Our test hall has a bed of lunar soil simulant around a mock lander, and customers and student teams book it for driving trials. We need a small lunar scout rover, as a ground demonstrator, that drives round the lander, lights the ground ahead and sends live pictures by radio.

1. Volume: 10 a year.
2. Stowage: it travels in a bay 230 mm wide, 280 mm long and 120 mm high, with padding. Mass at most 1 kg.
3. Ground: it climbs and descends 20 degree slopes of loose simulant (rolling resistance about 0.2 of the weight), clears 20 mm stones under its body, turns on the spot and backs out of ruts.
4. Drive: at least 0.08 m/s on the level, and 0.5 N m peak at each driven wheel.
5. Power: 7.4 V nominal on board, 5 W average, two hours per charge. It recharges closed, from our 12 V adapters (3.5 x 1.35 mm barrel plug). One hand switch stops everything.
6. Handling: it takes a 100 N push inward on a wheel's edge, or down on its top, and a level 100 mm drop onto a hard floor.
7. Environment: indoors, 10 to 30 C, in fine abrasive dust that must stay out of drives and electronics.
8. Service: our crew changes wheels and battery with hand tools.
9. Cost: at most EUR 4,000 a rover in parts and bought work, and EUR 1,000 in all for tooling.
10. Maker: a prototype firm with its own machine shop and electronics bench. Local suppliers offer sheet work, casting, moulding, plastic and metal printing, cutting, heat treatment and coating.

**Design reasoning**

## What the slope and the handler ask

I size the drives for the full 1 kg. On a 20 degree slope the pull is 9.81 × (sin 20° + 0.2 cos 20°) = 5.2 N. With two driven wheels of 50 mm radius, that is 0.13 N m each.

The hand push is harsher. 100 N inward, 42 mm above the axle, puts 4.2 N m of bending into the wheel's support.

Wheels of 100 mm leave 10 mm of padding above and below in the bay.

## Two wheels, and something to push against

| Question | Chosen | Alternative | Why it loses |
|---|---|---|---|
| Running gear | two wheels and a tail | four wheels | two more drives add about 280 g and double the bill for motors, bearings and seals |
| Motor reaction | tail on the ground | ballast under the axle | 0.4 N m at a 20 mm lever needs 2 kg |
| Wheel support | own bearings | gearhead shaft | 4.2 N m on a 3 mm shaft is about 1,580 MPa |
| Body | milled panels | moulded shell | a mould would take the tooling allowance |

Equal wheel speeds drive straight; opposite speeds turn it on the spot. No steering or suspension is needed.

## Reverse: let it swing over

The tail's heel touches the ground 147 mm behind the axle. Going forward, both drives at peak press it down with 1.0 / 0.147 = 6.8 N.

In reverse the torque lifts the tail, and a tail can't pull on the ground. A second skid ahead of the body would lengthen the rover and meet every rise first. I let the body swing over the axle until a crest on the tail's other face lands. The crest then takes the torque, so the drives can give all of theirs in reverse; whether the wheels grip in a rut is to be tested.

Battery and tail put the centre of mass 8.5 mm behind the axle. At 730 g that gives 0.73 × 9.81 × 0.0085 = 0.061 N m. Level soil asks 0.072 N m of the wheels, so driving forward rights the body. Descending 20 degrees of soil asks 0.055 N m of braking, against about 0.06 N m on that tilt. That doesn't show that it stays upright: at a resistance of 0.18 it asks 0.062 N m. The centre of mass has to be placed anew before release, without passing what level soil asks, or driving forward no longer rights the body: 0.072 N m, but only 0.064 N m at a resistance of 0.18.

The tail is 301 spring strip, 24 × 1.2 mm. Landed on its crest, it carries about 1.0 N m at the screw line, where 17.2 mm of width remains: about 240 MPa, low for spring temper.

## A wheel that doesn't hang on its gearbox

Each drive is a bought 16 mm brushless gearmotor, 256:1, rated 0.2 N m with a 0.5 N m peak, at 20 rpm: 0.105 m/s.

A boss on the end plate reaches into the wheel and carries a 688 and a 698 bearing, 10.5 mm between centres. The middle of the tread lies between them. The hand push loads each with 4.2 / 0.0105 = 400 N, against static ratings of 600 and 900 N. The 698 is clamped and takes thrust. The 688 slides under a 20 N wave washer, which preloads both.

An Oldham coupling joins gearhead and wheel shaft, so the gearhead gives only torque. At peak each dog carries 0.5 / (2 × 0.0049) = 51 N. An M3 set screw holds the coupling's hub on the gearhead's flat. It goes in through a plugged port in the boss.

The wheel is one piece of 7075, with 16 grousers 7 mm high and six spokes of 3.5 × 2.5 mm. Under the hand push the worst spoke sees about 52 N at its rim end. Taken as a plain cantilever, 52 × 23.5 / 3.65 = 335 MPa, against a yield near 500 MPa. A metal print would bring the perforations with it, but its bore and cup would still need machining. I turn and mill it from bar. The 720 drum holes save about 13 g a wheel and cost drilling time.

## Three barriers against dust

The wheel's cup runs over the boss with 0.5 mm of radial gap. Behind it sit a felt ring and a spring-energised PTFE lip seal on a hardened sleeve. The sleeve can be replaced without a new shaft.

The body's seams have 1.5 mm silicone sponge in 1 mm rebates. The covers seat metal to metal on the end plates, so screw torque can't overcrush the sponge. A membrane vent evens out pressure.

## A body as deep as motor and battery

The motors lie on the axle with the battery behind them. From the axle back: 9.8 mm of motor saddle, 1 mm of tray, 16.8 mm of pack, 2.4 mm of squeezed foam and 2 mm of cover, 32 mm in all. The front half, with the boards and the camera, is as deep, so the body measures 64 mm. It is 114 mm long and 48 mm high. A cradle forms the floor; with the top deck it ties the two end plates together.

The deck spans 97 mm between the end plates' ledges. 100 N at its middle gives about 120 MPa beside its lightening pocket; 6061-T6 yields near 275 MPa.

## Power, eyes and leads

Two 16650 cells in series give 7.4 V × 2.5 Ah = 18.5 Wh. A charger on the drive board takes the 12 V adapter. The main switch cuts both drives and the converter.

The drive board stands on the motor clamps and the controller hangs under the deck. Four LEDs flank the camera in the front cover. The camera sits on an aluminium bridge that leads its 0.3 W into the cover. The antenna is on the rear cover, outside the metal.

No wire crosses a turning joint. The leads of battery and rear fittings run forward over the motors. Their plugs, and those of the link between drive board and controller, mate through the front opening.

## Materials and processes for ten a year

| Pieces | Material | Process | What it asks of the shape |
|---|---|---|---|
| Wheel | 7075-T6 | turned, milled, drilled | cutters reach everything from outside |
| End plate | 6061-T6 | turned, milled | bearing bores widen outward |
| Cradle, deck, covers, motor clamp | 6061-T6 | milled | open pockets, rounded corners |
| Seal retainer, hub washer | 6061-T6 | turned, drilled | round outlines |
| Wheel shaft, seal sleeve | 420 | turned (the shaft also milled), hardened, ground | grinding stock on the seats |
| Coupling hub, inner spacer | 303 | turned; the hub's dogs milled | dogs open to the rim |
| Coupling disc | phosphor bronze | milled | open notches |
| Tail | 301 | laser-cut, bent | one thickness, 8 mm bends |
| Camera bridge | 5052-H32 | laser-cut | flat |
| Battery holder | PA12 | printed | snap fingers in one piece |
| Gaskets, pads, felt, windows | sponge, foam, felt, PC | cut to outline | flat blanks |

Nothing here needs a mould or a casting pattern. Left and right drives share every piece.

## Putting it together, and opening it

Each drive is built on its end plate and screwed to the cradle. Motor clamps, drive board, battery holder and deck follow, then the battery from behind and the rear cover. The front cover closes last, after the battery is plugged in. Wheels and tail go on outside.

A wheel comes off with one M3 screw. The battery is unplugged at the front and leaves at the rear, so both covers come off: 24 screws.

## Check against the brief

| Target | Verdict |
|---|---|
| 230 × 280 × 120 mm | met: 200 × 250 × 100 mm |
| 1 kg | 730 g estimated; to be weighed |
| Climb 20° | torque met: 0.13 N m at 1 kg, 0.2 rated; grip to be tested |
| Descend 20° | not shown: 0.055 against about 0.06 N m; balance to be worked out, then tested |
| 20 mm stones | upright, met on firm ground: 23.6 mm under the tail screws; the tail behind has to ride over them. Swung over, met on firm ground at light pull: the body's upper rear crease, 19.5 mm behind the axle and 24.5 mm from it in height, clears the ground by 50 − 19.5 × sin 20° − 24.5 × cos 20° = 20.3 mm. A body 1.5 mm higher on the axle would leave 19 mm; as it sits, 1.1 mm remains between motor clamps and processor. Swung over at full pull, missed: the crest takes 1.0 / 0.185 = 5.4 N, which bends the tail by about 5.4 × 180³ / (3 × 190,000 × 3.46) = 16 mm, tilts the body 5 degrees further and leaves about 19.6 mm. A stiffer tail or a higher crest has to be worked out, together with the balance on descents; the model doesn't have it. On loose soil neither way up is shown: sinking by more than 3.6 mm upright, or 0.3 mm swung over, misses it. Sinkage has to be measured, and the wheels enlarged to suit |
| Turn on the spot | met on firm ground: the tail's 0.061 / 0.147 = 0.41 N, even at a friction of 1, asks 0.41 × 0.147 / 0.162 × 0.05 = 0.019 N m a wheel, 0.2 rated; to be tested on soil, where the tail drags sideways |
| Back out of ruts | to be tested on soil |
| 0.08 m/s | met: 0.105 m/s |
| 0.5 N m peak | gearmotor's peak rating; to be tested |
| 7.4 V | met |
| 5 W average | to be tested: drives 2.4, lamps 1.2, processor 1.0, camera 0.3 W, before converter losses. With their regulators, lamps, processor and camera draw 0.7 A at 5 V, through a 90% converter 0.7 × 5 / 0.9 = 3.9 W: 6.3 W in all while both drives give their rated 0.2 N m. Level soil asks 0.036 N m a wheel, or 2.4 × 0.036 / 0.2 = 0.4 W for both: 4.3 W, plus the motors' idle current, still to be measured |
| Two hours | 3.7 h at 5 W; to be tested |
| Closed charging, one switch | socket, switch and leads provided; charger and power circuits to be tested |
| 100 N on wheel or top | met: 400 N a bearing, 335 MPa in a spoke, 120 MPa in the deck |
| 100 mm drop | to be tested: about 800 N a wheel estimated, spokes yielding near 910 N |
| Dust | to be tested |
| 10 to 30 C | to be tested: heat of camera and boards in the closed body |
| 10 a year | met: every process suits small lots |
| Hand tools | met: hex keys, 2 mm for a wheel's screw and 1.3 mm for the 24 cover screws |
| Light ahead, live pictures | lamps, camera and radio provided; lit ground, picture rate and range to be tested in the hall |
| Cost, tooling | not costed: parts, bought work and any jigs have to be priced before release; served by two drives rather than four, shared drive pieces and no moulds |

Weak spots I accept:

- After a swing in reverse, the camera looks astern and upside down.
- On hard ground the body swings over on descents of about 10 degrees.
- A drop onto one wheel, or onto a rim's edge, isn't safe on a hard floor; on soil it has yet to be tested.

design.py (build123d, millimetres) builds the pieces and their assembly, and ends with product, the parts list, where each made piece names the folder of its shop programs. Its other words: bodies: what moves as one, the first standing still; joins: how the copies of a body hold; joints: a tree, each at 0 in the pose drawn; holds_by: the pair that keeps a setting, or hand, or load; flexible: thin and springy; rolls: how it runs on the floor; cables: drawn only; order: each copy with the way it comes from, and how far; show: about six seconds of the product at work; along: threaded on before the wire is fixed; yearly: how many are made in a year; spec: the ratings, loads, sizes and flows of such a product; drives: what moves each axis. Part 1 of 2:

FILE: design.py
"""Two-wheeled lunar scout rover: a faceted body between two perforated wheels, with a camera, four lamps and a trailing tail."""

import math

from build123d import *


# ---- Wheel (z runs outward from its inner face)
WHEEL_R = 50  # over the grousers
WHEEL_W = 38
WHEEL_X = 62  # inner face, from the middle of the rover
WHEEL_TURN = (257, 252.5)  # first grouser, spoke and the shaft's flat on their end plate, left and right
DRUM_R = 43
DRUM_WALL = 1.5
EDGE_RING_R = 40  # inside of the two edge rings
EDGE_RING_W = 2.5
GROUSERS = 16
GROUSER_T = 1.6
GROUSER_ROOT_R = 2
CROWN_R = 90  # arc of a grouser's top
SHOULDER_R = 4  # rounds its ends
MESH_D = 2.3
MESH_COLUMNS = 13
MESH_COLUMN_PITCH = 2.5
MESH_STEP = 4  # degrees between the holes of a column
GROUSER_HOLE_D = 1.5
GROUSER_HOLES = 13
GROUSER_HOLE_PITCH = 2.4
GROUSER_HOLE_ROWS = (3.2, 1.7)  # under the crown
GROUSER_HOLE_TILT = 6  # the drill passes over the next grouser
SPOKES = 6  # count
SPOKE_W = 3.5
SPOKE_KNEE_R = (28, 29)  # where inner and outer face turn 45 degrees into the wheel
SPOKE_ROOT_R = 3.2
CUP_R = 16.5  # the hub's cup covers the bearing boss as a labyrinth
CUP_BORE_R = 15
CUP_FLOOR_Z = 29
CUP_TOP_Z = 31.5
HUB_R = 7
HUB_TOP_Z = 35
HUB_BORE = 8  # 8 mm D shaft, 7.5 over the flat
HUB_FLAT = 3.5
HUB_WASHER_D, HUB_WASHER_T = 13, 3  # thick enough to span the bore
LEAD_IN = 0.3
EDGE_BREAK = 0.2

# ---- Body
AXLE_Z = WHEEL_R
BODY_L = 114
BODY_D = 64
BODY_H = 48
BODY_CORNER = 12.5
BODY_RISE = 0.5  # middle of the body over the axle
FLANGE_T = 2.5  # rim of the end plate
LEDGE_W = 6  # ring that carries covers and decks
LEDGE_T = 5.5
LAND_W = 4  # the ledge's outer step, on which the covers seat metal to metal at every screw
LAND_RELIEF_D = 2.5  # a screw's thread begins under the land, clear of its edge
LEDGE_HOLE_DEPTH = 4.3  # blind, so that no screw passes the gasket by
SEAM_GAP = 0.1
PANEL_L = BODY_L - 2 * (FLANGE_T + SEAM_GAP)
RING_X = BODY_L / 2 - FLANGE_T - LEDGE_W
SEAM_Y = 19  # covers meet the decks just behind the creases
COVER_T = 2
COVER_H = BODY_D / 2 - SEAM_Y
GASKET_T = 1.5  # self-adhesive closed-cell silicone sponge
GASKET_GAP = 1  # depth of its rebates, which squeeze it by a third however tight the screws are
GASKET_W, GASKET_CLEAR = 2, 0.2  # its end strips lie inboard of the lands and the screws
GASKET_X = BODY_L / 2 - FLANGE_T - LAND_W - GASKET_CLEAR
GASKET_BEND_R = 1.5
GASKET_LIP = 0.8  # metal edge of the deck, outside the gasket; it stands a seam's gap off the cover
DECK_W = 2 * (SEAM_Y - SEAM_GAP)
GASKET_EDGE = BODY_H / 2 - GASKET_LIP - 0.1
GASKET_RETURN = 2.2  # the long strips stick this far up the corner facets
GASKET_BAR_W, GASKET_BAR_Y = 2, -8.4  # ties the two end strips together
STRIP_W, GROOVE_W = 2.5, 3  # the same sponge seals each deck to the end plates
STRIP_X = RING_X + SEAM_GAP + GROOVE_W / 2  # the strip's ends meet the gaskets
DECK_T = 2.5
LUG_L = 6.5
LUG_H = 8.5
LUG_GAP = 12  # between the two screws
FLOOR_POCKET_DEPTH, FLOOR_POCKET_R = 1, 6.5  # for lightness
DECK_POCKET, CRADLE_POCKET = (64, 21, -4.5), (78, 14, -8)  # length, width, y of the middle
DECK_SCREW_Y = 10
DECK_SCREW_DEPTH = 5.5  # under the deck's outer face
LUG_HOLE_DEPTH = 5  # blind
POCKET_R = 4.5
COVER_SCREW_X = 51.5
FRONT_SCREW_PITCH = 13
CORNER_SCREW_PITCH = 11.5
M2_CLEAR, M2_SINK, M2_BORE = 2.2, 4.5, 4.2
M25_CLEAR, M25_SINK = 2.7, 5.6
M3_CLEAR, M3_SINK = 3.4, 6.8

# ---- Camera and lamps
LAMP_DROP = 1.5  # the row lies under the middle of the front facet
LAMP_X = (17.5, 28)
LAMP_HOLE_D = 5.2
CAMERA_HOLE_D = 6.5
WINDOW_T = 1
WINDOW_RECESS = 1.2
WINDOW_PLAY = 0.2
LAMP_WINDOW_W = 8
CAMERA_WINDOW_D = 9
LED_D, LED_H, LED_LEAD_PITCH, LED_LEAD_HOLE = 4.8, 4.8, 2.54, 0.9
CAMERA_W, CAMERA_BASE_H, CAMERA_H, CAMERA_BARREL_D = 8.5, 2.8, 5, 6
SHADE_D, SHADE_T, SHADE_SQUEEZE = 12, 3.2, 0.6  # foam ring against stray light
POST_D = 5
POST_HOLE_DEPTH = 4.8
LAMP_POST_X, LAMP_POST_H = 37, 5.1
BRIDGE_L, BRIDGE_T, BRIDGE_R, BRIDGE_POST_X = 24, 2, 1.5, 9  # the camera's heat bridge, as wide as the camera

# ---- Drive, along the axle from the middle of the rover
MOTOR_D, MOTOR_L, GEARHEAD_L = 16, 48, 26
MOTOR_X = 55  # the gearhead's face
MOTOR_PILOT_D, MOTOR_PILOT_H = 6, 1.5
MOTOR_PCD, MOTOR_THREAD_DEPTH = 10, 3.5
MOTOR_SHAFT_D, MOTOR_SHAFT_FLAT, MOTOR_SHAFT_L = 3, 1, 9.5
MOTOR_FIT = 0.01  # pilot and shaft are so much under their H7 holes
MOTOR_RECESS_D = 16.5
MOTOR_WEB = 2.5
COUPLING_ROOM_D = 14.2  # also for the heads of the motor screws; its rim seats the wave washer
COUPLING_D, COUPLING_HUB_L, DISC_T = 12, 4.5, 2  # Oldham coupling: the gearhead gives torque and takes no load from the wheel
DOG_W, DOG_H, DOG_BORE = 2.5, 2.1, 7.5  # two dogs on the coupling's hub and two, across them, on the wheel shaft
DOG_PLAY, DISC_FLOAT = 0.08, 0.3  # in a notch of the disc; on each side of the disc, along the axle
DISC_CORE, DISC_NOTCH_R = 4.4, 1.1  # between the floors of its notches, which leave 0.3 for shafts out of line
COUPLING_X = MOTOR_X + MOTOR_SHAFT_L - COUPLING_HUB_L  # the hub is flush with the end of the gearhead's shaft
DISC_X = COUPLING_X + COUPLING_HUB_L + DISC_FLOAT
SHAFT_X = DISC_X + DISC_T + DISC_FLOAT  # face of the wheel shaft's head
SHAFT_HEAD_L, SHOULDER_L, SHOULDER_D = 1.5, 0.4, 9.7  # shoulder and spacer bear on the inner rings only
BEARING_ID, BEARING_GRIP = 8, 0.004  # shaft 8 k5
FIXED_OD, FIXED_W, FIXED_RACE_D = 19, 6, (11.5, 11.9)  # 698, clamped in a seat of 19 H7; 0.9 kN static
FLOATING_OD, FLOATING_W, FLOATING_RACE_D = 16, 5, (10.6, 11)  # 688, free to slide in a seat of 16 H7; 0.6 kN static
ABUTMENT_D = 16.8  # the boss's shoulder and the retainer's spigot bear on the 698's outer ring only
WAVE_OD, WAVE_ID, WAVE_T, WAVE_H = 15.6, 12.8, 0.2, 0.9  # fitted height
WAVE_PRESS = 0.2  # drawn into its two seats; free, it is 1.9 high
SPACER_L = 5  # the middle of the tread lies between the bearings
SLEEVE_D, SLEEVE_BORE = 10, 8.05  # seal track
FLOATING_X = SHAFT_X + SHAFT_HEAD_L + SHOULDER_L
WAVE_X = FLOATING_X - WAVE_H
SPACER_X = FLOATING_X + FLOATING_W
FIXED_X = SPACER_X + SPACER_L
SLEEVE_X = FIXED_X + FIXED_W
SLEEVE_L = WHEEL_X + CUP_FLOOR_Z - SLEEVE_X
SHIM_ID, SHIM_OD, SHIM_T = 13, 18.9, 0.5  # DIN 988 13 x 19, whose outside is d12; it backs the lip seal
SPIGOT_X = SLEEVE_X + SHIM_T
SPIGOT_L, SPIGOT_D, RETAINER_GAP = 1.4, 18.95, 0.3  # the retainer stands off the boss, so that its spigot clamps even a narrow ring and a thin shim
BOSS_D, BOSS_X = 29, SPIGOT_X + SPIGOT_L - RETAINER_GAP
NECK_D, COLLAR_L = 24, 8  # the boss is thinner behind the collar that takes the retainer's screws
RETAINER_T, RETAINER_LIP, RETAINER_BORE, RETAINER_RELIEF = 3.6, 0.9, 10.5, 0.2
RETAINER_X = SPIGOT_X + SPIGOT_L + RETAINER_T  # its outer face
RETAINER_PCD, RETAINER_SCREWS, RETAINER_HOLE_DEPTH = 23.5, 3, 5.5
SEAL_OD, SEAL_W = 14, 2.5
SEAL_PRESS, LIP_PRESS = 0.1, 0.3  # on the diameter, in the seat and on the sleeve
FELT_T, FELT_GAP, FELT_BORE = 2, 1.6, 9.6
FELT_X = RETAINER_X - RETAINER_LIP - FELT_GAP
SHAFT_STEP_X = SLEEVE_X + 1  # the bearing seat ends
SHAFT_FLAT_X = WHEEL_X + CUP_FLOOR_Z - 0.5
SHAFT_END_X = WHEEL_X + HUB_TOP_Z - 0.4
SHAFT_PLAY = 0.05  # in the hub, on the diameter and on the flat
SET_SCREW_X, SET_SCREW_L = COUPLING_X + COUPLING_HUB_L / 2, 4  # M3, holds the coupling's hub on the flat of the gearhead's shaft
PORT_D, PORT_PLUG_L, PORT_TURN = 5, 5, sum(WHEEL_TURN) / 2  # M5 hole under the boss, through which the set screw goes in
SHAFT_HOLE_DEPTH = 9.5
SADDLE_X, SADDLE_W, SADDLE_T, SADDLE_HALF = 19.5, 11, 9.8, 13.5
LINER_T, LINER_BORE, SADDLE_BORE = 0.5, 15.6, 16.8  # the liner, squeezed by a fifth, takes up what saddle and motor pilot are out of line
CLAMP_T, CLAMP_EAR = 9.8, 4
CLAMP_SCREW_X, CLAMP_SCREW_Z = 2.5, 10.6
CLAMP_POST_D, CLAMP_POST_H = 4.8, 1.2  # the drive board touches metal only here, on bare laminate
SADDLE_HOLE_DEPTH = 6.5  # blind
CRADLE_AXIS_Z = BODY_H / 2 - BODY_RISE

# ---- Tail
TAIL_T, TAIL_W, TAIL_NECK = 1.2, 24, 16
TAIL_BEND_R, TAIL_CORNER_R = 8, 5
TAIL_START_Y, TAIL_KNEE_Y = -1.5, 24
TAIL_DROP, SKID_RISE, SKID_L = 11.7, 45, 54  # down to the heel, and up to the crest
TIP_DROP, TIP_L = 45, 16  # past the crest, so that the tail slides both ways on either face
TAIL_WAIST = (8, 40, 20)  # the taper starts after the knee; its neck and its end lie before the heel
TAIL_SCREW_PITCH, TAIL_SCREW_Y = 14, SADDLE_T / 2
TAIL_HOLE_DEPTH = 7  # blind

# ---- Battery
PACK_L, PACK_T, PACK_H = 68, 16.8, 33.4  # two 16650 cells in shrink sleeve
HOLDER_PLAY, HOLDER_WALL, HOLDER_END = 0.15, 1, 1.6
PACK_Y = SADDLE_T + HOLDER_WALL + PACK_T / 2
HOLDER_CLEAR = 0.8  # to the rear cover
HOLDER_GAP = 0.4  # to the end plates
CATCH_W, CATCH_SLOTS = 8, (0.8, 6.5)  # a spring finger in each end wall; the pack's lead passes the wider slot
CATCH_BARB, CATCH_LAND, CATCH_RAMP = 0.8, 0.3, 1.4
FOOT_T, FOOT_W = 3, 8
FOOT_X, FOOT_Y = RING_X - LUG_L / 2, 15
FOOT_HOLE_DEPTH = 6
FOOT_SCREW_L, FOOT_WASHER_D, FOOT_WASHER_T = 8, 6, 0.5  # M2.5, with a washer of the ISO 7089 size
PAD_SIZE, PAD_T = (16, 12), 4  # on the rear cover, squeezed by two fifths; drawn evenly into cover and pack

# ---- Boards and their sockets (x, y, turn)
BOARD_L, BOARD_R = 83, 2
DRIVE_BOARD_W, DRIVE_BOARD_T = 27, 1.6
DRIVE_HOLES = [(i * (SADDLE_X - CLAMP_SCREW_X), j * CLAMP_SCREW_Z) for i in (-1, 1) for j in (-1, 1)]
MOTOR_SOCKETS = [(-7.4, -7, 0), (7.4, -7, 0)]
LINK_CORES, LINK_X = 13, 30.4
DRIVE_LINK_SOCKET = (-LINK_X, 9.5, 180)
BATTERY_SOCKET = (29, -10.6, 180)  # its pins and their solder stand outboard of the motor clamp, 1.4 clear
POWER_SOCKETS = [(37.3, -10.6, 180), (-37.3, -10.6, 180)]  # charge, switch
CONTROL_BOARD_W, CONTROL_BOARD_T, CONTROL_BOARD_Y = 26.5, 1.2, 7.25
CONTROL_POST_H, CONTROL_HOLE_DEPTH = 3, 4
CONTROL_HOLES = [(-36, 7.5), (-36, -9), (36, -9), (15, 3)]
CONTROL_LINK_SOCKET = (LINK_X, 10, 180)
CONTROL_LAMP_SOCKET = (15, 10, 180)
CAMERA_SOCKET = (0, 8.3, 180)
RADIO_PLACE = (-20.5, 2.6, 0)  # its antenna jack lies in the front opening, ahead of the drive board
RADIO_SIZE, RADIO_BASE_T, RADIO_JACK = (18, 19.2, 3.2), 0.8, (6, 7)
UFL_D, UFL_H, UFL_PLUG_D, UFL_MATED_H, UFL_TAIL = 2, 1.25, 3, 2.5, 4  # U.FL
LAMP_BOARD_W, LAMP_BOARD_T = 16, 1.6
NOTCH_L, NOTCH_Y, NOTCH_R = 26, -5, 1  # the lamp board passes under the camera's bridge without touching it
LAMP_SOCKET = (LAMP_X[0], -4.5, 0)
GH_PITCH, GH_H, GH_DEPTH, GH_MOUTH, GH_PLUG_OUT = 1.25, 4.25, 4.05, 2.45, 1.6  # JST GH
PH_PITCH, PH_H, PH_W, PH_PLUG_OUT, PH_PIN_L, PH_PIN_HOLE = 2, 6, 4.5, 2, 3.4, 0.75  # JST PH
FPC_SIZE, FPC_MOUTH = (15.1, 5.6, 2), 4.4
FLEX_W, FLEX_T, FLEX_IN, FLEX_OUT = 12.5, 0.3, 2.8, 1  # the flex's stiffened end, inside and outside its socket

# ---- Rear fittings (x as seen from behind, height over the middle of the body, hole)
SWITCH_PLACE = (42, -4.6, 5.2)
CHARGE_PLACE = (-42, 0, 8.2)  # alone at its end, so that a box spanner fits its nut
ANTENNA_PLACE = (42, 6.4, 6.5)  # SMA bulkhead, 1/4-36
VENT_PLACE = (0, 0, 3)
SWITCH_BUSH_D, SWITCH_BUSH_L, SWITCH_CASE, SWITCH_PIVOT, SWITCH_THROW = 5, 7, (8.2, 5.2, 8.6), 5.3, 25
SWITCH_TAGS, SWITCH_TAG_L = (0, 2.54), 3.5
CHARGE_NECK_D, CHARGE_NECK_L, CHARGE_TAGS, CHARGE_TAG_L = 8, 12, (0, 2.6), 5
CHARGE_FLANGE_D, CHARGE_FLANGE_T, CHARGE_MOUTH_D = 10.2, 1.5, 3.9
CAP_GRIP = (2, 6, 9)  # tab for finger and thumb
CAP_RING_T, CAP_RING_GAP, CAP_LUG = 1, 0.8, 7.5  # the tether's ring seals under the socket's flange
SMA_D, SMA_PITCH, SMA_L, SMA_TAIL_L = 6.35, 0.706, 9, 8
SMA_FLAT, SMA_HOLE_FLAT = 2.7, 2.8  # from the axis; they keep it from turning
ANTENNA_NUT, ANTENNA_D, ANTENNA_H, ANTENNA_L = (8, 5), 7, 9, 28  # it lies along the cover, inside the wheels' outline
NUT_H = 2

ON_BASE = (Align.CENTER, Align.CENTER, Align.MIN)
UNDER_BASE = (Align.CENTER, Align.CENTER, Align.MAX)


def polar(radius, degrees):
    return radius * math.cos(math.radians(degrees)), radius * math.sin(math.radians(degrees))


def inset_corner(depth):
    """Leg of the body's corner facet on an outline that lies so deep under the skin."""
    return BODY_CORNER - depth * (2 - math.sqrt(2))


def octagon(depth=0):
    """The body's section, so deep under the skin."""
    with BuildSketch() as section:
        Rectangle(BODY_D - 2 * depth, BODY_H - 2 * depth)
        chamfer(section.vertices(), inset_corner(depth))
    return section.sketch


def d_shape(diameter, flat):
    """A circle with one flat, on its +x side."""
    with BuildSketch() as section:
        Circle(diameter / 2)
        with Locations((flat, 0)):
            Rectangle(diameter, diameter, align=(Align.MIN, Align.CENTER), mode=Mode.SUBTRACT)
    return section.sketch


def facet_screws():
    """The six screws at one end of a cover: height over the middle of the body, distance out from it, tilt of the facet."""
    places = [(side * FRONT_SCREW_PITCH / 2, BODY_D / 2, 0) for side in (-1, 1)]
    for side in (-1, 1):
        for way in (-1, 1):
            up, out = polar(way * CORNER_SCREW_PITCH / 2, -45)
            places.append((side * ((BODY_H - BODY_CORNER) / 2 + up), (BODY_D - BODY_CORNER) / 2 + out, side * 45))
    return places


COVER_SCREWS = [Location((side * COVER_SCREW_X, up, out - SEAM_Y), (-tilt, 0, 0)) for side in (-1, 1) for up, out, tilt in facet_screws()]
LEDGE_SCREWS = [Plane((side * out, BODY_RISE + up, COVER_SCREW_X - BODY_L / 2), z_dir=(*polar(1, 90 - side * (90 - tilt)), 0)).location
                for side in (-1, 1) for up, out, tilt in facet_screws()]
DECK_SCREWS = [(i * DECK_SCREW_Y, BODY_RISE + j * (BODY_H / 2 - DECK_SCREW_DEPTH)) for j in (-1, 1) for i in (-1, 1)]
MOTOR_SCREWS = [(0, side * MOTOR_PCD / 2) for side in (-1, 1)]
PORT = Plane((*polar(NECK_D / 2, PORT_TURN), SET_SCREW_X - BODY_L / 2), z_dir=(*polar(1, PORT_TURN), 0)).location
RETAINER_HOLES = [polar(RETAINER_PCD / 2, 90 + 360 / RETAINER_SCREWS * k) for k in range(RETAINER_SCREWS)]
LAMPS = [side * x for side in (-1, 1) for x in LAMP_X]
LAMP_WINDOWS = [side * sum(LAMP_X) / 2 for side in (-1, 1)]
FRONT_POSTS = [side * x for side in (-1, 1) for x in (BRIDGE_POST_X, LAMP_POST_X)]
CONTROL_POSTS = [(x, y + CONTROL_BOARD_Y) for x, y in CONTROL_HOLES]
TROUGH_DEPTH = COVER_H - COVER_T
TROUGH_FLOOR = BODY_H / 2 - COVER_T - inset_corner(COVER_T)  # half its width


# ---- Wheel

def crown_radius(z):
    """Radius of a grouser's top, between its rounded ends."""
    return WHEEL_R - CROWN_R + math.sqrt(CROWN_R**2 - (z - WHEEL_W / 2) ** 2)


def wheel_section():
    """Half section (radius, z) of the turned wheel: crowned tread, edge rings, dished web, cup and hub."""
    inner_knee, outer_knee = SPOKE_KNEE_R
    drum_bore, edge = DRUM_R - DRUM_WALL, crown_radius(0)
    with BuildSketch() as section:
        with BuildLine():
            Polyline((edge, WHEEL_W), (EDGE_RING_R, WHEEL_W), (EDGE_RING_R, WHEEL_W - EDGE_RING_W), (drum_bore, WHEEL_W - EDGE_RING_W),
                     (drum_bore, EDGE_RING_W), (outer_knee, EDGE_RING_W), (CUP_R, EDGE_RING_W + outer_knee - CUP_R), (CUP_R, CUP_TOP_Z),
                     (HUB_R, CUP_TOP_Z), (HUB_R, HUB_TOP_Z), (0, HUB_TOP_Z), (0, CUP_FLOOR_Z), (CUP_BORE_R, CUP_FLOOR_Z),
                     (CUP_BORE_R, inner_knee - CUP_R), (CUP_R, inner_knee - CUP_R), (inner_knee, 0), (edge, 0))
            ThreePointArc((edge, 0), (WHEEL_R, WHEEL_W / 2), (edge, WHEEL_W))
        make_face()
        fillet(section.vertices().filter_by_position(Axis.X, DRUM_R, WHEEL_R), SHOULDER_R)
    return section.sketch


def tread_section():
    """The drum with its grousers, which stand out past the crown."""
    with BuildSketch() as section:
        Circle(DRUM_R)
        with PolarLocations(WHEEL_R, GROUSERS):
            Rectangle(2 * (WHEEL_R - EDGE_RING_R), GROUSER_T)
        fillet([v for v in section.vertices() if math.hypot(v.X, v.Y) < WHEEL_R], GROUSER_ROOT_R)
    return section.sketch


def spoke_windows():
    with BuildSketch() as windows:
        Circle(EDGE_RING_R)
        Circle(CUP_R, mode=Mode.SUBTRACT)
        with PolarLocations(WHEEL_R / 2, SPOKES):
            Rectangle(WHEEL_R, SPOKE_W, mode=Mode.SUBTRACT)
        fillet(windows.vertices(), SPOKE_ROOT_R)
    return windows.sketch


def drum_holes():
    """Mouth and outward direction of each hole in the drum: columns of three and four in turn, between the grousers."""
    holes = []
    for field in range(GROUSERS):
        for column in range(MESH_COLUMNS):
            z, count = WHEEL_W / 2 + (column - (MESH_COLUMNS - 1) / 2) * MESH_COLUMN_PITCH, 3 + column % 2
            for row in range(count):
                angle = (field + 0.5) * 360 / GROUSERS + (row - (count - 1) / 2) * MESH_STEP
                holes.append(((*polar(DRUM_R, angle), z), (*polar(1, angle), 0)))
    return holes


def grouser_holes():
    """Middle and direction of each hole through the grousers: two staggered rows under the crown."""
    holes = []
    for grouser in range(GROUSERS):
        angle = grouser * 360 / GROUSERS
        for k in range(GROUSER_HOLES):
            z = WHEEL_W / 2 + (k - (GROUSER_HOLES - 1) / 2) * GROUSER_HOLE_PITCH
            holes.append(((*polar(crown_radius(z) - GROUSER_HOLE_ROWS[k % 2], angle), z), (*polar(1, angle + 90 - GROUSER_HOLE_TILT), 0)))
    return holes


def make_wheel():
    with BuildPart() as wheel:
        revolve(Plane.XZ * wheel_section(), Axis.Z)
        extrude(tread_section(), WHEEL_W, mode=Mode.INTERSECT)
        extrude(spoke_windows(), CUP_FLOOR_Z, mode=Mode.SUBTRACT)
        extrude(d_shape(HUB_BORE, HUB_FLAT), WHEEL_W, mode=Mode.SUBTRACT)
        with Locations(*[Plane(at, z_dir=way) for at, way in drum_holes()]):
            Cylinder(MESH_D / 2, 2 * DRUM_WALL + 0.4, mode=Mode.SUBTRACT)
        with Locations(*[Plane(at, z_dir=way) for at, way in grouser_holes()]):
            Cylinder(GROUSER_HOLE_D / 2, 2 * GROUSER_T, mode=Mode.SUBTRACT)
    return wheel.part


# ---- Body

def ledge_section(depth):
    """The ring on an end plate, with its facets so deep under the skin; the decks lie on its top and bottom."""
    with BuildSketch() as section:
        with Locations((0, BODY_RISE)):
            Rectangle(BODY_D - 2 * depth, BODY_H - 2 * DECK_T)
        chamfer(section.vertices(), inset_corner(depth) + depth - DECK_T)
    return section.sketch


def ledge_pocket():
    with BuildSketch() as section:
        with Locations((0, BODY_RISE)):
            add(octagon(COVER_T + GASKET_GAP + LEDGE_T))
        fillet(section.vertices(), POCKET_R)
    return section.sketch


def boss_bore():
    """Outline (diameter, x) of the boss's bore from the motor outward: room for the coupling, seat of the floating bearing, shoulder and seat of the fixed one."""
    return [(COUPLING_ROOM_D, MOTOR_X + MOTOR_WEB), (COUPLING_ROOM_D, WAVE_X), (FLOATING_OD, WAVE_X), (FLOATING_OD, SPACER_X + LEAD_IN),
            (ABUTMENT_D, SPACER_X + 1), (ABUTMENT_D, FIXED_X), (FIXED_OD, FIXED_X), (FIXED_OD, BOSS_X - LEAD_IN), (FIXED_OD + 2 * LEAD_IN, BOSS_X)]


def make_end_plate():
    """z = 0 is the outer face; the bearing boss stands out into the wheel."""
    face = BODY_L / 2
    with BuildPart() as plate:
        extrude(Pos(0, BODY_RISE) * octagon(), -FLANGE_T)
        extrude(ledge_section(COVER_T), -FLANGE_T - LAND_W)  # land for the covers
        extrude(ledge_section(COVER_T + GASKET_GAP), -FLANGE_T - LEDGE_W)  # rebate for their gaskets
        extrude(Pos(0, 0, -FLANGE_T) * ledge_pocket(), -LEDGE_W, mode=Mode.SUBTRACT)
        with BuildSketch(Plane.XZ):
            Polygon(*[(d / 2, x - face) for d, x in (
                (0, face), (NECK_D, face), (NECK_D, BOSS_X - COLLAR_L), (BOSS_D, BOSS_X - COLLAR_L), (BOSS_D, BOSS_X - LEAD_IN),
                (BOSS_D - 2 * LEAD_IN, BOSS_X), (0, BOSS_X))], align=None)
        revolve(axis=Axis.Z)
        with BuildSketch(Plane.XZ):
            Polygon(*[(d / 2, x - face) for d, x in (
                (0, face - FLANGE_T), (MOTOR_RECESS_D, face - FLANGE_T), (MOTOR_RECESS_D, MOTOR_X), (MOTOR_PILOT_D + 2 * LEAD_IN, MOTOR_X),
                (MOTOR_PILOT_D, MOTOR_X + LEAD_IN), (MOTOR_PILOT_D, MOTOR_X + MOTOR_WEB), *boss_bore(), (0, BOSS_X))], align=None)
        revolve(axis=Axis.Z, mode=Mode.SUBTRACT)
        with Locations(*[(x, y, MOTOR_X + MOTOR_WEB - face) for x, y in MOTOR_SCREWS]):
            Hole(M2_CLEAR / 2, MOTOR_WEB)
        with Locations(*[(x, y, BOSS_X - face) for x, y in RETAINER_HOLES]):
            Cylinder(1, RETAINER_HOLE_DEPTH, align=UNDER_BASE, mode=Mode.SUBTRACT)  # M2
        with Locations(PORT):
            Cylinder(PORT_D / 2, NECK_D / 2, align=UNDER_BASE, mode=Mode.SUBTRACT)  # M5
        with Locations(*DECK_SCREWS):
            CounterSinkHole(M25_CLEAR / 2, M25_SINK / 2, FLANGE_T + LEDGE_W, 90)
        with Locations(*LEDGE_SCREWS), Locations((0, 0, -COVER_T - GASKET_GAP)):
            CounterSinkHole(1, LAND_RELIEF_D / 2, LEDGE_HOLE_DEPTH, 118)  # M2, under a drilled relief
    return plate.part


def floor_pocket(length, width, y):
    with BuildSketch() as pocket, Locations((0, y)):
        RectangleRounded(length, width, FLOOR_POCKET_R)
    return pocket.sketch


def deck_blank(pocket):
    """What top deck and cradle share: the outer face on z = 0, a pocket, a rebate for each gasket, and a groove and two tapped lugs at each end."""
    with BuildPart() as deck:
        Box(PANEL_L, DECK_W, GASKET_LIP, align=ON_BASE)
        Box(PANEL_L, 2 * (SEAM_Y - GASKET_GAP), DECK_T, align=ON_BASE)
        with GridLocations(2 * RING_X - LUG_L, 0, 2, 1):
            Box(LUG_L, 2 * (SEAM_Y - GASKET_GAP), LUG_H, align=ON_BASE)
        with Locations((0, 0, DECK_T)):
            Box(PANEL_L, LUG_GAP, LUG_H, align=ON_BASE, mode=Mode.SUBTRACT)
        extrude(Pos(0, 0, DECK_T) * floor_pocket(*pocket), -FLOOR_POCKET_DEPTH, mode=Mode.SUBTRACT)
        with Locations((0, 0, DECK_T)), GridLocations(2 * STRIP_X, 0, 2, 1):
            Box(GROOVE_W, DECK_W, GASKET_GAP, align=UNDER_BASE, mode=Mode.SUBTRACT)
        with Locations((0, 0, DECK_SCREW_DEPTH)), GridLocations(2 * RING_X - LUG_HOLE_DEPTH, 2 * DECK_SCREW_Y, 2, 2):
            Cylinder(1.25, LUG_HOLE_DEPTH, rotation=(0, 90, 0), mode=Mode.SUBTRACT)  # M2.5
    return deck.part


def make_deck_strip():
    with BuildPart() as strip:
        Box(STRIP_W, 2 * (SEAM_Y - GASKET_GAP), GASKET_T, align=ON_BASE)
    return strip.part


def make_top_deck():
    with BuildPart() as deck:
        add(deck_blank(DECK_POCKET))
        with Locations(*CONTROL_POSTS):  # posts for the controller
            Cylinder(POST_D / 2, DECK_T + CONTROL_POST_H, align=ON_BASE)
            with Locations((0, 0, DECK_T + CONTROL_POST_H)):
                Hole(1, CONTROL_HOLE_DEPTH)  # M2
    return deck.part


def make_cradle():
    """The floor of the body, with a saddle for each motor and a rib for the tail."""
    with BuildPart() as cradle:
        add(deck_blank(CRADLE_POCKET))
        with Locations((0, SADDLE_T / 2)):
            Box(2 * SADDLE_X, SADDLE_T, LUG_H, align=ON_BASE)
            with GridLocations(2 * SADDLE_X, 0, 2, 1):
                Box(SADDLE_W, SADDLE_T, CRADLE_AXIS_Z + SADDLE_HALF, align=ON_BASE)
        with Locations((0, 0, CRADLE_AXIS_Z)):
            Cylinder(SADDLE_BORE / 2, PANEL_L, rotation=(0, 90, 0), mode=Mode.SUBTRACT)
        with Locations(Plane.XZ), Locations((0, CRADLE_AXIS_Z)), GridLocations(2 * (SADDLE_X + CLAMP_SCREW_X), 2 * CLAMP_SCREW_Z, 2, 2):
            Hole(1, SADDLE_HOLE_DEPTH)  # M2
        with Locations((0, TAIL_SCREW_Y)), GridLocations(TAIL_SCREW_PITCH, 0, 2, 1):
            Hole(1.5, TAIL_HOLE_DEPTH)  # M3
        with Locations((0, FOOT_Y, LUG_H)), GridLocations(2 * FOOT_X, 0, 2, 1):
            Hole(1.25, FOOT_HOLE_DEPTH)  # M2.5
    return cradle.part


def cover_blank():
    """Three facets, with the rim on z = 0 and the outer face up."""
    with BuildPart() as cover:
        with BuildSketch(Plane.YZ):
            with Locations(Location((0, -SEAM_Y), 90)):
                add(octagon())
                add(octagon(COVER_T), mode=Mode.SUBTRACT)
            Rectangle(BODY_H, COVER_H, align=(Align.CENTER, Align.MIN), mode=Mode.INTERSECT)
            Trapezoid(2 * (TROUGH_FLOOR + TROUGH_DEPTH), TROUGH_DEPTH, 45, align=(Align.CENTER, Align.MIN), mode=Mode.SUBTRACT)
        extrude(amount=PANEL_L / 2, both=True)
        with Locations(*COVER_SCREWS):
            CounterSinkHole(M2_CLEAR / 2, M2_SINK / 2, COVER_T + 1, 90)
    return cover.part


def make_front_cover():
    row = Plane((0, -LAMP_DROP, TROUGH_DEPTH))
    with BuildPart() as cover:
        add(cover_blank())
        with BuildSketch(row):  # recesses for the windows
            Circle((CAMERA_WINDOW_D + WINDOW_PLAY) / 2)
            with Locations(*[(x, 0) for x in LAMP_WINDOWS]):
                SlotCenterToCenter(LAMP_X[1] - LAMP_X[0], LAMP_WINDOW_W + WINDOW_PLAY)
        extrude(amount=WINDOW_RECESS, mode=Mode.SUBTRACT)
        with BuildSketch(row):
            Circle(CAMERA_HOLE_D / 2)
            with Locations(*[(x, 0) for x in LAMPS]):
                Circle(LAMP_HOLE_D / 2)
        extrude(amount=COVER_T, mode=Mode.SUBTRACT)
        with Locations(row.offset(-LAMP_POST_H)), Locations(*[(x, 0) for x in FRONT_POSTS]):  # posts for camera bridge and lamp board
            Cylinder(POST_D / 2, LAMP_POST_H, align=ON_BASE)
            Hole(1, POST_HOLE_DEPTH)  # M2
    return cover.part


def antenna_hole():
    x, y, hole = ANTENNA_PLACE
    return Pos(x, y) * d_shape(hole, SMA_HOLE_FLAT)


def make_rear_cover():
    """Like the front, with holes for the fittings."""
    with BuildPart() as cover:
        add(cover_blank())
        for x, y, hole in (SWITCH_PLACE, CHARGE_PLACE, VENT_PLACE):
            with Locations((x, y, COVER_H)):
                Hole(hole / 2, COVER_T)
        extrude(Pos(0, 0, COVER_H) * antenna_hole(), -COVER_T, mode=Mode.SUBTRACT)
    return cover.part


def gasket_line():
    """Middle of the gasket's thickness (y, z), across the cover."""
    sink = GASKET_GAP / 2
    top = TROUGH_FLOOR - sink * math.tan(math.radians(22.5))
    half = [(top, TROUGH_DEPTH - sink), (top + TROUGH_DEPTH, -sink), (GASKET_EDGE, -sink)]
    return [(-y, z) for y, z in half[::-1]] + half


def bent_strip(line, width, thickness, radius):
    """A strip along x, bent along a line of (y, z) points."""
    with BuildPart() as strip:
        with BuildLine(Plane.YZ) as path:
            FilletPolyline(*line, radius=radius + thickness / 2)
        with BuildSketch(Plane((0, *line[0]), x_dir=(1, 0, 0), z_dir=(0, 1, 0))):
            Rectangle(width, thickness)
        sweep(path=path.line)
    return strip.part


def make_gasket():
    """A closed frame, cut flat and stuck into its cover; it seals in the rebates of the end plates and of the decks."""
    line = gasket_line()
    foot_y, foot_z = line[-2]
    up, along = polar(GASKET_RETURN, 45)
    edge = (foot_y - along, foot_z + up)
    with BuildPart() as gasket:
        add(bent_strip(line, 2 * GASKET_X, GASKET_T, GASKET_BEND_R))
        with BuildSketch(Plane.YZ):
            Polygon((edge[0] - COVER_T, edge[1] - COVER_T), (edge[0] + COVER_H, edge[1] + COVER_H),
                    (-edge[0] - COVER_H, edge[1] + COVER_H), (COVER_T - edge[0], edge[1] - COVER_T), align=None)
            with Locations((GASKET_BAR_Y, TROUGH_DEPTH)):
                Rectangle(GASKET_BAR_W, COVER_H, mode=Mode.SUBTRACT)
        extrude(amount=GASKET_X - GASKET_W, both=True, mode=Mode.SUBTRACT)
    return gasket.part


def make_camera_bridge():
    """Carries the camera clear of the lamp board and leads its 0.3 W into the front cover, at about 7 K a watt."""
    with BuildPart() as bridge:
        with BuildSketch():
            RectangleRounded(BRIDGE_L, CAMERA_W, BRIDGE_R)
            with GridLocations(2 * BRIDGE_POST_X, 0, 2, 1):
                Circle(M2_CLEAR / 2, mode=Mode.SUBTRACT)
        extrude(amount=BRIDGE_T)
    return bridge.part


def make_camera_window():
    with BuildPart() as window:
        Cylinder(CAMERA_WINDOW_D / 2, WINDOW_T, align=ON_BASE)
    return window.part


def make_lamp_window():
    with BuildPart() as window:
        with BuildSketch():
            SlotCenterToCenter(LAMP_X[1] - LAMP_X[0], LAMP_WINDOW_W)
        extrude(amount=WINDOW_T)
    return window.part


def ring(bore, outside, height):
    with BuildPart() as part:
        Cylinder(outside / 2, height, align=ON_BASE)
        Hole(bore / 2)
    return part.part


def make_lens_shade():
    return ring(CAMERA_BARREL_D, SHADE_D, SHADE_T)


def tail_line():
    """Middle of the tail's thickness (y, z): seat under the cradle, knee, heel, crest and tip. The heel rests on the ground."""
    radius = TAIL_BEND_R + TAIL_T / 2
    seat = AXLE_Z - CRADLE_AXIS_Z - TAIL_T / 2
    heel = radius + TAIL_T / 2 - radius * math.cos(math.radians(SKID_RISE - TAIL_DROP) / 2) / math.cos(math.radians(SKID_RISE + TAIL_DROP) / 2)
    line = [(TAIL_START_Y, seat), (TAIL_KNEE_Y, seat), (TAIL_KNEE_Y + (seat - heel) / math.tan(math.radians(TAIL_DROP)), heel)]
    for back, up in (polar(SKID_L, SKID_RISE), polar(TIP_L, -TIP_DROP)):
        line.append((line[-1][0] + back, line[-1][1] + up))
    return line


def tail_waist():
    """What is cut from both edges of the tail's slope; y runs down it from the knee."""
    start, neck, end = TAIL_WAIST
    slope = math.dist(*tail_line()[1:3])
    with BuildSketch() as waist:
        Polygon((TAIL_W / 2, start), (TAIL_W, start), (TAIL_W, slope - end), (TAIL_W / 2, slope - end), (TAIL_NECK / 2, slope - neck), align=None)
        fillet(waist.vertices().sort_by(Axis.X)[0], 2 * TAIL_CORNER_R)
        mirror(about=Plane.YZ)
    return waist.sketch


def make_tail():
    """A leaf of spring strip with a skid on each face.

    Going forward, the heel takes the drives' torque to the ground. In reverse the body swings over the axle until the crest lands and takes
    that torque in turn, so the rover backs out of a rut with its full pull."""
    line = tail_line()
    slope = Plane((0, *line[1]), x_dir=(1, 0, 0), z_dir=(0, *polar(1, 90 - TAIL_DROP)))
    with BuildPart() as tail:
        add(bent_strip(line, TAIL_W, TAIL_T, TAIL_BEND_R))
        corners = [e for e in tail.edges() if abs(e.length - TAIL_T) < 1e-6 and not line[0][0] + 1 < e.center().Y < line[-1][0] - 1]
        fillet(corners, TAIL_CORNER_R)
        extrude(slope * tail_waist(), TAIL_T, both=True, mode=Mode.SUBTRACT)
        with Locations((0, TAIL_SCREW_Y, line[0][1])), GridLocations(TAIL_SCREW_PITCH, 0, 2, 1):
            Hole(M3_CLEAR / 2, TAIL_T)
    return tail.part


# ---- Drive

def coupling_dogs():
    """Two dogs on z = 0, in line along x, with a lead-in on each flank."""
    with BuildPart() as dogs:
        Box(2 * COUPLING_D, DOG_W, DOG_H, align=ON_BASE)
        chamfer(dogs.edges().filter_by(Axis.X).group_by(Axis.Z)[-1], LEAD_IN)
        Cylinder(COUPLING_D / 2, DOG_H, align=ON_BASE, mode=Mode.INTERSECT)
        Hole(DOG_BORE / 2)
    return dogs.part


def make_coupling_hub():
    """A set screw clamps it on the gearhead's shaft, in a bore of 3 H7."""
    with BuildPart() as hub:
        Cylinder(COUPLING_D / 2, COUPLING_HUB_L, align=ON_BASE)
        with Locations(Rot(0, 180, 0)):
            CounterSinkHole(MOTOR_SHAFT_D / 2, MOTOR_SHAFT_D / 2 + LEAD_IN, COUPLING_HUB_L, 90)
        with Locations(Plane((COUPLING_D / 2, 0, SET_SCREW_X - COUPLING_X), z_dir=(1, 0, 0))):
            Hole(1.5, COUPLING_D / 2 - 0.5)  # M3
        with Locations((0, 0, COUPLING_HUB_L)):
            add(coupling_dogs())
    return hub.part


def disc_notches():
    with BuildSketch() as notches, PolarLocations(DISC_CORE / 2, 4):
        RectangleRounded(COUPLING_D, DOG_W + DOG_PLAY, DISC_NOTCH_R, align=(Align.MIN, Align.CENTER))
    return notches.sketch


def make_coupling_disc():
    """It slides one way on the hub's dogs and the other way on the shaft's, greased."""
    with BuildPart() as disc:
        Cylinder(COUPLING_D / 2, DISC_T, align=ON_BASE)
        extrude(disc_notches(), DISC_T, mode=Mode.SUBTRACT)
    return disc.part


def shaft_outline():
    """Half outline (radius, z) of the wheel shaft from the face of its head: head, shoulder, bearing seat, hub seat."""
    seat, hub = (BEARING_ID + BEARING_GRIP) / 2, (HUB_BORE - SHAFT_PLAY) / 2
    return [(r, x - SHAFT_X) for r, x in (
        (COUPLING_D / 2, SHAFT_X), (COUPLING_D / 2, SHAFT_X + SHAFT_HEAD_L), (SHOULDER_D / 2, SHAFT_X + SHAFT_HEAD_L), (SHOULDER_D / 2, FLOATING_X), (seat, FLOATING_X),
        (seat, SHAFT_STEP_X), (hub, SHAFT_STEP_X + LEAD_IN), (hub, SHAFT_END_X - LEAD_IN), (hub - LEAD_IN, SHAFT_END_X))]


def make_wheel_shaft():
    """Its two bearings alone locate it; the dogs on its head take the torque from the coupling's disc."""
    length = SHAFT_END_X - SHAFT_X
    with BuildPart() as shaft:
        with BuildSketch(Plane.XZ):
            Polygon((0, 0), *shaft_outline(), (0, length), align=None)
        revolve(axis=Axis.Z)
        with Locations((HUB_FLAT - SHAFT_PLAY, 0, SHAFT_FLAT_X - SHAFT_X)):
            Box(HUB_BORE, HUB_BORE, length, align=(Align.MIN, Align.CENTER, Align.MIN), mode=Mode.SUBTRACT)
        with Locations(Rot(180, 0, 90)):
            add(coupling_dogs())
        with Locations((0, 0, length)):
            Hole(1.5, SHAFT_HOLE_DEPTH)  # M3
    return shaft.part


def turned_ring(bore, outside, length):
    with BuildPart() as part:
        add(ring(bore, outside, length))
        chamfer(part.edges().filter_by(GeomType.CIRCLE).group_by(Axis.Z)[-1], EDGE_BREAK)
    return part.part


def make_inner_spacer():
    return turned_ring(SLEEVE_BORE, SHOULDER_D, SPACER_L)


def make_seal_sleeve():
    """The hub screw clamps it, both inner rings and their spacer against the shaft's shoulder."""
    return turned_ring(SLEEVE_BORE, SLEEVE_D, SLEEVE_L)


def make_seal_shim():
    """It closes the gland behind the lip seal, and so takes the push of the squeezed felt."""
    return ring(SHIM_ID, SHIM_OD, SHIM_T)


def make_seal_retainer():
    """Its spigot, on z = 0, clamps the shim and the fixed bearing; it holds the lip seal and the felt."""
    top, lip = SPIGOT_L + RETAINER_T, SPIGOT_L + RETAINER_T - RETAINER_LIP
    with BuildPart() as retainer:
        with BuildSketch(Plane.XZ):
            Polygon((ABUTMENT_D / 2, 0), (SPIGOT_D / 2 - EDGE_BREAK, 0), (SPIGOT_D / 2, EDGE_BREAK), (SPIGOT_D / 2, SPIGOT_L), (BOSS_D / 2, SPIGOT_L),
                    (BOSS_D / 2, top), (RETAINER_BORE / 2, top), (RETAINER_BORE / 2, lip), (SEAL_OD / 2, lip), (SEAL_OD / 2, RETAINER_RELIEF + EDGE_BREAK),
                    (SEAL_OD / 2 + EDGE_BREAK, RETAINER_RELIEF), (ABUTMENT_D / 2 - RETAINER_RELIEF, RETAINER_RELIEF), align=None)
        revolve(axis=Axis.Z)
        with Locations(*[(x, y, top) for x, y in RETAINER_HOLES]):
            CounterSinkHole(M2_CLEAR / 2, M2_SINK / 2, top, 90)
    return retainer.part


def make_felt_ring():
    return ring(FELT_BORE, SEAL_OD, FELT_T)


def make_motor_clamp():
    """It seats on the saddle and closes it to a ring. The motor's axis is x; the drive board stands on the two posts."""
    with BuildPart() as clamp:
        Box(SADDLE_W, 2 * SADDLE_HALF, CLAMP_T, align=ON_BASE)
        Cylinder(SADDLE_BORE / 2, SADDLE_W, rotation=(0, 90, 0), mode=Mode.SUBTRACT)
        with Locations((CLAMP_SCREW_X, 0, CLAMP_T)), GridLocations(0, 2 * CLAMP_SCREW_Z, 1, 2):
            CounterBoreHole(M2_CLEAR / 2, M2_BORE / 2, CLAMP_T - CLAMP_EAR)
        with Locations((-CLAMP_SCREW_X, 0, CLAMP_T + CLAMP_POST_H)), GridLocations(0, 2 * CLAMP_SCREW_Z, 1, 2):
            Cylinder(CLAMP_POST_D / 2, CLAMP_POST_H, align=UNDER_BASE)
            Hole(1, POST_HOLE_DEPTH)  # M2
    return clamp.part


def make_motor_liner():
    # Its bore is drawn as sold, its outside as stretched over the motor
    return ring(LINER_BORE, MOTOR_D + 2 * LINER_T, SADDLE_W)


def make_gearmotor():
    with BuildPart() as case:
        Cylinder(MOTOR_D / 2, MOTOR_L, align=UNDER_BASE)
        chamfer(case.edges().filter_by(GeomType.CIRCLE), LEAD_IN)
        with Locations((0, 0, -GEARHEAD_L)):
            Torus(MOTOR_D / 2, LEAD_IN, mode=Mode.SUBTRACT)  # joint of gearhead and motor
        Cylinder((MOTOR_PILOT_D - MOTOR_FIT) / 2, MOTOR_PILOT_H, align=ON_BASE)
        Hole(MOTOR_SHAFT_D / 2 + 0.02, 2 * MOTOR_THREAD_DEPTH)
        with Locations(*MOTOR_SCREWS):
            Hole(1, MOTOR_THREAD_DEPTH)
    return case.part


def make_gearmotor_output():
    with BuildPart() as output:
        with Locations((0, 0, -2 * MOTOR_THREAD_DEPTH + 0.1)):
            Cylinder((MOTOR_SHAFT_D - MOTOR_FIT) / 2, 2 * MOTOR_THREAD_DEPTH + MOTOR_WEB, align=ON_BASE)
        extrude(d_shape(MOTOR_SHAFT_D - MOTOR_FIT, MOTOR_SHAFT_FLAT), MOTOR_SHAFT_L)
        chamfer(output.edges().group_by(Axis.Z)[-1], LEAD_IN)
    return output.part


def make_fixed_bearing_inner():
    return ring(BEARING_ID, FIXED_RACE_D[0], FIXED_W)


def make_fixed_bearing_outer():
    return ring(FIXED_RACE_D[1], FIXED_OD, FIXED_W)


def make_floating_bearing_inner():
    return ring(BEARING_ID, FLOATING_RACE_D[0], FLOATING_W)


def make_floating_bearing_outer():
    return ring(FLOATING_RACE_D[1], FLOATING_OD, FLOATING_W)


def make_wave_washer():
    """From the boss's shoulder it pushes the floating bearing toward the fixed one, which preloads both."""
    wave = (WAVE_H + WAVE_PRESS - WAVE_T) / 2
    edges = [Edge.make_spline([(*polar(d / 2, a), wave + polar(wave, 3 * a)[0]) for a in range(0, 360, 10)], periodic=True) for d in (WAVE_ID, WAVE_OD)]
    with BuildPart() as washer:
        extrude(Face.make_surface_from_curves(*edges), WAVE_T, dir=(0, 0, 1))
    return washer.part


def make_lip_seal():
    with BuildPart() as seal:
        add(ring(SLEEVE_D - LIP_PRESS, SEAL_OD + SEAL_PRESS, SEAL_W))
        with Locations((0, 0, SEAL_W / 2)):
            add(ring(SLEEVE_D + 1, SEAL_OD - 1, SEAL_W / 2), mode=Mode.SUBTRACT)  # the spring's groove faces the dust
    return seal.part


# ---- Battery

def make_battery():
    with BuildPart() as pack:
        with BuildSketch(Plane.YZ):
            SlotOverall(PACK_H, PACK_T, rotation=90)
        extrude(amount=PACK_L / 2, both=True)
        fillet(pack.faces().filter_by(Axis.X).edges(), 1)
    return pack.part

def make_battery_holder():
    """A tray that keeps the cells off all metal. The pack snaps in from the rear, and the cover's pads press it on the wall. The origin is the middle of the pack."""
    inside, grown = PACK_L / 2 + HOLDER_PLAY, 2 * (HOLDER_PLAY + HOLDER_WALL)
    seat, back = LUG_H - BODY_H / 2, PACK_T / 2
    tip, barb = PACK_L / 2 - CATCH_BARB, back + HOLDER_PLAY
    with BuildPart() as holder:
        with BuildSketch(Plane.YZ):
            with Locations((HOLDER_PLAY, 0)):
                SlotOverall(PACK_H + grown, PACK_T + grown, rotation=90)
            with Locations((back, 0)):
                Rectangle(PACK_T, 2 * PACK_H, align=(Align.MIN, Align.CENTER), mode=Mode.SUBTRACT)
            with Locations((-PACK_Y, 0)):
                add(octagon(COVER_T + HOLDER_CLEAR), mode=Mode.INTERSECT)
        extrude(amount=inside + HOLDER_END, both=True)
        with BuildSketch(Plane.YZ), Locations((HOLDER_PLAY, 0)):
            SlotOverall(PACK_H + 2 * HOLDER_PLAY, PACK_T + 2 * HOLDER_PLAY, rotation=90)
            Rectangle(PACK_T, 2 * PACK_H, align=(Align.MIN, Align.CENTER))
        extrude(amount=inside, both=True, mode=Mode.SUBTRACT)
        for side, slot in zip((-1, 1), CATCH_SLOTS):
            with Locations((0, HOLDER_END - back, side * (CATCH_W + slot) / 2)):
                Box(2 * PACK_L, PACK_H, slot, align=(Align.CENTER, Align.MIN, Align.CENTER), mode=Mode.SUBTRACT)
        with BuildSketch():
            Polygon((inside, back), (inside + HOLDER_END, back), (inside + HOLDER_END, barb + CATCH_LAND + CATCH_RAMP), (inside, barb + CATCH_LAND + CATCH_RAMP),
                    (tip, barb + CATCH_LAND), (tip, barb), (inside, barb), align=None)
            mirror(about=Plane.YZ)
        extrude(amount=CATCH_W / 2, both=True)
        with BuildSketch(Plane.XY.offset(seat)) as feet:
            with Locations((inside, FOOT_Y - PACK_Y)):
                Rectangle(RING_X - inside - HOLDER_GAP, FOOT_W, align=(Align.MIN, Align.CENTER))
            fillet(feet.vertices().group_by(Axis.X)[-1], FOOT_T)
            with Locations((FOOT_X, FOOT_Y - PACK_Y)):
                Circle(M25_CLEAR / 2 + HOLDER_PLAY, mode=Mode.SUBTRACT)
            mirror(about=Plane.YZ)
        extrude(amount=FOOT_T)
    return holder.part


def make_battery_pad():
    with BuildPart() as pad:
        with BuildSketch():
            RectangleRounded(*PAD_SIZE, 2)
        extrude(amount=PAD_T)
    return pad.part


# ---- Boards and what stands on them

def pin_row(pins, pitch):
    return [(k - (pins - 1) / 2) * pitch for k in range(pins)]


def bare_board(width, thickness, screws, leads=(), lead_hole=0):
    with BuildPart() as board:
        with BuildSketch():
            RectangleRounded(BOARD_L, width, BOARD_R)
            with Locations(*screws):
                Circle(M2_CLEAR / 2, mode=Mode.SUBTRACT)
            if leads:
                with Locations(*leads):
                    Circle(lead_hole / 2, mode=Mode.SUBTRACT)
        extrude(amount=thickness)
    return board.part


def make_drive_board():
    sockets = [(BATTERY_SOCKET, 3), *[(place, 2) for place in POWER_SOCKETS]]
    leads = [(x + along, y) for (x, y, _), pins in sockets for along in pin_row(pins, PH_PITCH)]
    return bare_board(DRIVE_BOARD_W, DRIVE_BOARD_T, DRIVE_HOLES, leads, PH_PIN_HOLE)


def make_controller_board():
    return bare_board(CONTROL_BOARD_W, CONTROL_BOARD_T, CONTROL_HOLES)


def make_lamp_board():
    leads = [(x + along, 0) for x in LAMPS for along in pin_row(2, LED_LEAD_PITCH)]
    with BuildPart() as board:
        add(bare_board(LAMP_BOARD_W, LAMP_BOARD_T, [(-LAMP_POST_X, 0), (LAMP_POST_X, 0)], leads, LED_LEAD_HOLE))
        with BuildSketch(), Locations((0, NOTCH_Y)):
            RectangleRounded(NOTCH_L, LAMP_BOARD_W, NOTCH_R, align=(Align.CENTER, Align.MIN))
        extrude(amount=LAMP_BOARD_T, mode=Mode.SUBTRACT)
    return board.part


def make_led():
    with BuildPart() as led:
        Cylinder(LED_D / 2, LED_H, align=ON_BASE)
        fillet(led.edges().sort_by(Axis.Z)[-1], 2)
        Cylinder(LED_D / 2 + 0.5, 1, align=ON_BASE)
        with GridLocations(LED_LEAD_PITCH, 0, 2, 1):
            Box(0.5, 0.5, LAMP_BOARD_T + 1, align=UNDER_BASE)
    return led.part


def make_camera():
    with BuildPart() as camera:
        Box(CAMERA_W, CAMERA_W, CAMERA_BASE_H, align=ON_BASE)
        Cylinder(CAMERA_BARREL_D / 2, CAMERA_H, align=ON_BASE)
        with Locations((0, 0, CAMERA_H)):
            CounterSinkHole(1, 1.8, 0.6, 140)  # lens
    return camera.part


def make_radio_module():
    width, length, height = RADIO_SIZE
    with BuildPart() as module:
        Box(width, length, RADIO_BASE_T, align=ON_BASE)
        with Locations((0, -2)):
            Box(width - 2, length - 6, height, align=ON_BASE)  # shield can
        with Locations(RADIO_JACK):
            Cylinder(UFL_D / 2, RADIO_BASE_T + UFL_H, align=ON_BASE)  # antenna jack
    return module.part


def make_antenna_plug():
    """It stands over its jack, whose foot is z = 0; the lead leaves along -x."""
    with BuildPart() as plug:
        with Locations((0, 0, UFL_MATED_H)):
            Cylinder(UFL_PLUG_D / 2, UFL_MATED_H - 0.4, align=UNDER_BASE)
            Box(UFL_TAIL, UFL_D, UFL_H, align=(Align.MAX, Align.CENTER, Align.MAX))
        Hole(UFL_D / 2 - 0.02, UFL_H)
    return plug.part


def make_gh_plug(pins):
    """Wires leave at z = 0 toward +z; the latch keys it."""
    with BuildPart() as plug:
        Box((pins + 1) * GH_PITCH, 2.6, GH_PLUG_OUT + GH_DEPTH - 1, align=UNDER_BASE)
        with Locations((0, 1.5, 0)):
            Box(2, 0.6, GH_PLUG_OUT + GH_DEPTH - 1, align=UNDER_BASE)
    return plug.part


def gh_plug_place(upright=False):
    if upright:
        return Pos(0, 0, GH_H + GH_PLUG_OUT)
    return Pos(0, -GH_MOUTH - GH_PLUG_OUT, GH_H / 2 - 0.3) * Rot(90, 0, 0)


def make_gh_socket(pins, upright=False):
    with BuildPart() as socket:
        with Locations((0, 0 if upright else GH_DEPTH / 2 - GH_MOUTH)):
            Box(pins * GH_PITCH + 3.25, GH_H if upright else GH_DEPTH, GH_H, align=ON_BASE)
        add(gh_plug_place(upright) * make_gh_plug(pins), mode=Mode.SUBTRACT)
    return socket.part


def make_ph_plug(pins):
    """Wires leave at z = 0 toward +z; the rib keys it."""
    with BuildPart() as plug:
        Box(pins * PH_PITCH + 0.8, PH_W - 1.2, PH_PLUG_OUT + PH_H - 1.5, align=UNDER_BASE)
        with Locations((0, PH_W / 2 - 0.4, 0)):
            Box(1.5, 0.8, PH_PLUG_OUT + PH_H - 1.5, align=UNDER_BASE)
    return plug.part


PH_PLUG_PLACE = Pos(0, 0, PH_H + PH_PLUG_OUT)


def make_ph_socket(pins):
    with BuildPart() as socket:
        Box(pins * PH_PITCH + 1.9, PH_W, PH_H, align=ON_BASE)
        add(PH_PLUG_PLACE * make_ph_plug(pins), mode=Mode.SUBTRACT)
        with GridLocations(PH_PITCH, 0, pins, 1):
            Box(0.5, 0.5, PH_PIN_L, align=UNDER_BASE)
    return socket.part


def make_flex_socket():
    width, depth, height = FPC_SIZE
    with BuildPart() as socket:
        with Locations((0, depth / 2 - FPC_MOUTH)):
            Box(width, depth, height, align=ON_BASE)
        with Locations((0, -FPC_MOUTH, height / 2)):
            Box(FLEX_W + 0.1, 2 * FLEX_IN, FLEX_T - 0.04, mode=Mode.SUBTRACT)  # with the lock shut
    return socket.part


def make_flex_end():
    """The flex leaves at z = 0 toward +z."""
    with BuildPart() as end:
        Box(FLEX_W, FLEX_T, FLEX_IN + FLEX_OUT, align=UNDER_BASE)
    return end.part


# ---- Rear fittings

def make_switch():
    """The case seats behind the panel on z = 0."""
    length, width, depth = SWITCH_CASE
    with BuildPart() as switch:
        Box(length, width, depth, align=UNDER_BASE)
        Cylinder(SWITCH_BUSH_D / 2, SWITCH_BUSH_L, align=ON_BASE)
        chamfer(switch.edges().group_by(Axis.Z)[-1], LEAD_IN)
        with Locations((0, 0, SWITCH_BUSH_L)):
            Hole(1.8, 3.5)
        with Locations(*[(x, 0, -depth) for x in SWITCH_TAGS]):
            Box(0.5, 1.5, SWITCH_TAG_L, align=UNDER_BASE)
    return switch.part


def make_switch_lever():
    with BuildPart() as lever:
        Sphere(1.75)
        Cone(0.8, 1.3, 10, align=ON_BASE)
        fillet(lever.edges().sort_by(Axis.Z)[-1], 0.9)
    return lever.part


def make_panel_nut(thread, flats):
    with BuildPart() as nut:
        with BuildSketch():
            RegularPolygon(flats / 2, 6, major_radius=False)
            Circle(thread / 2, mode=Mode.SUBTRACT)
        extrude(amount=NUT_H)
    return nut.part
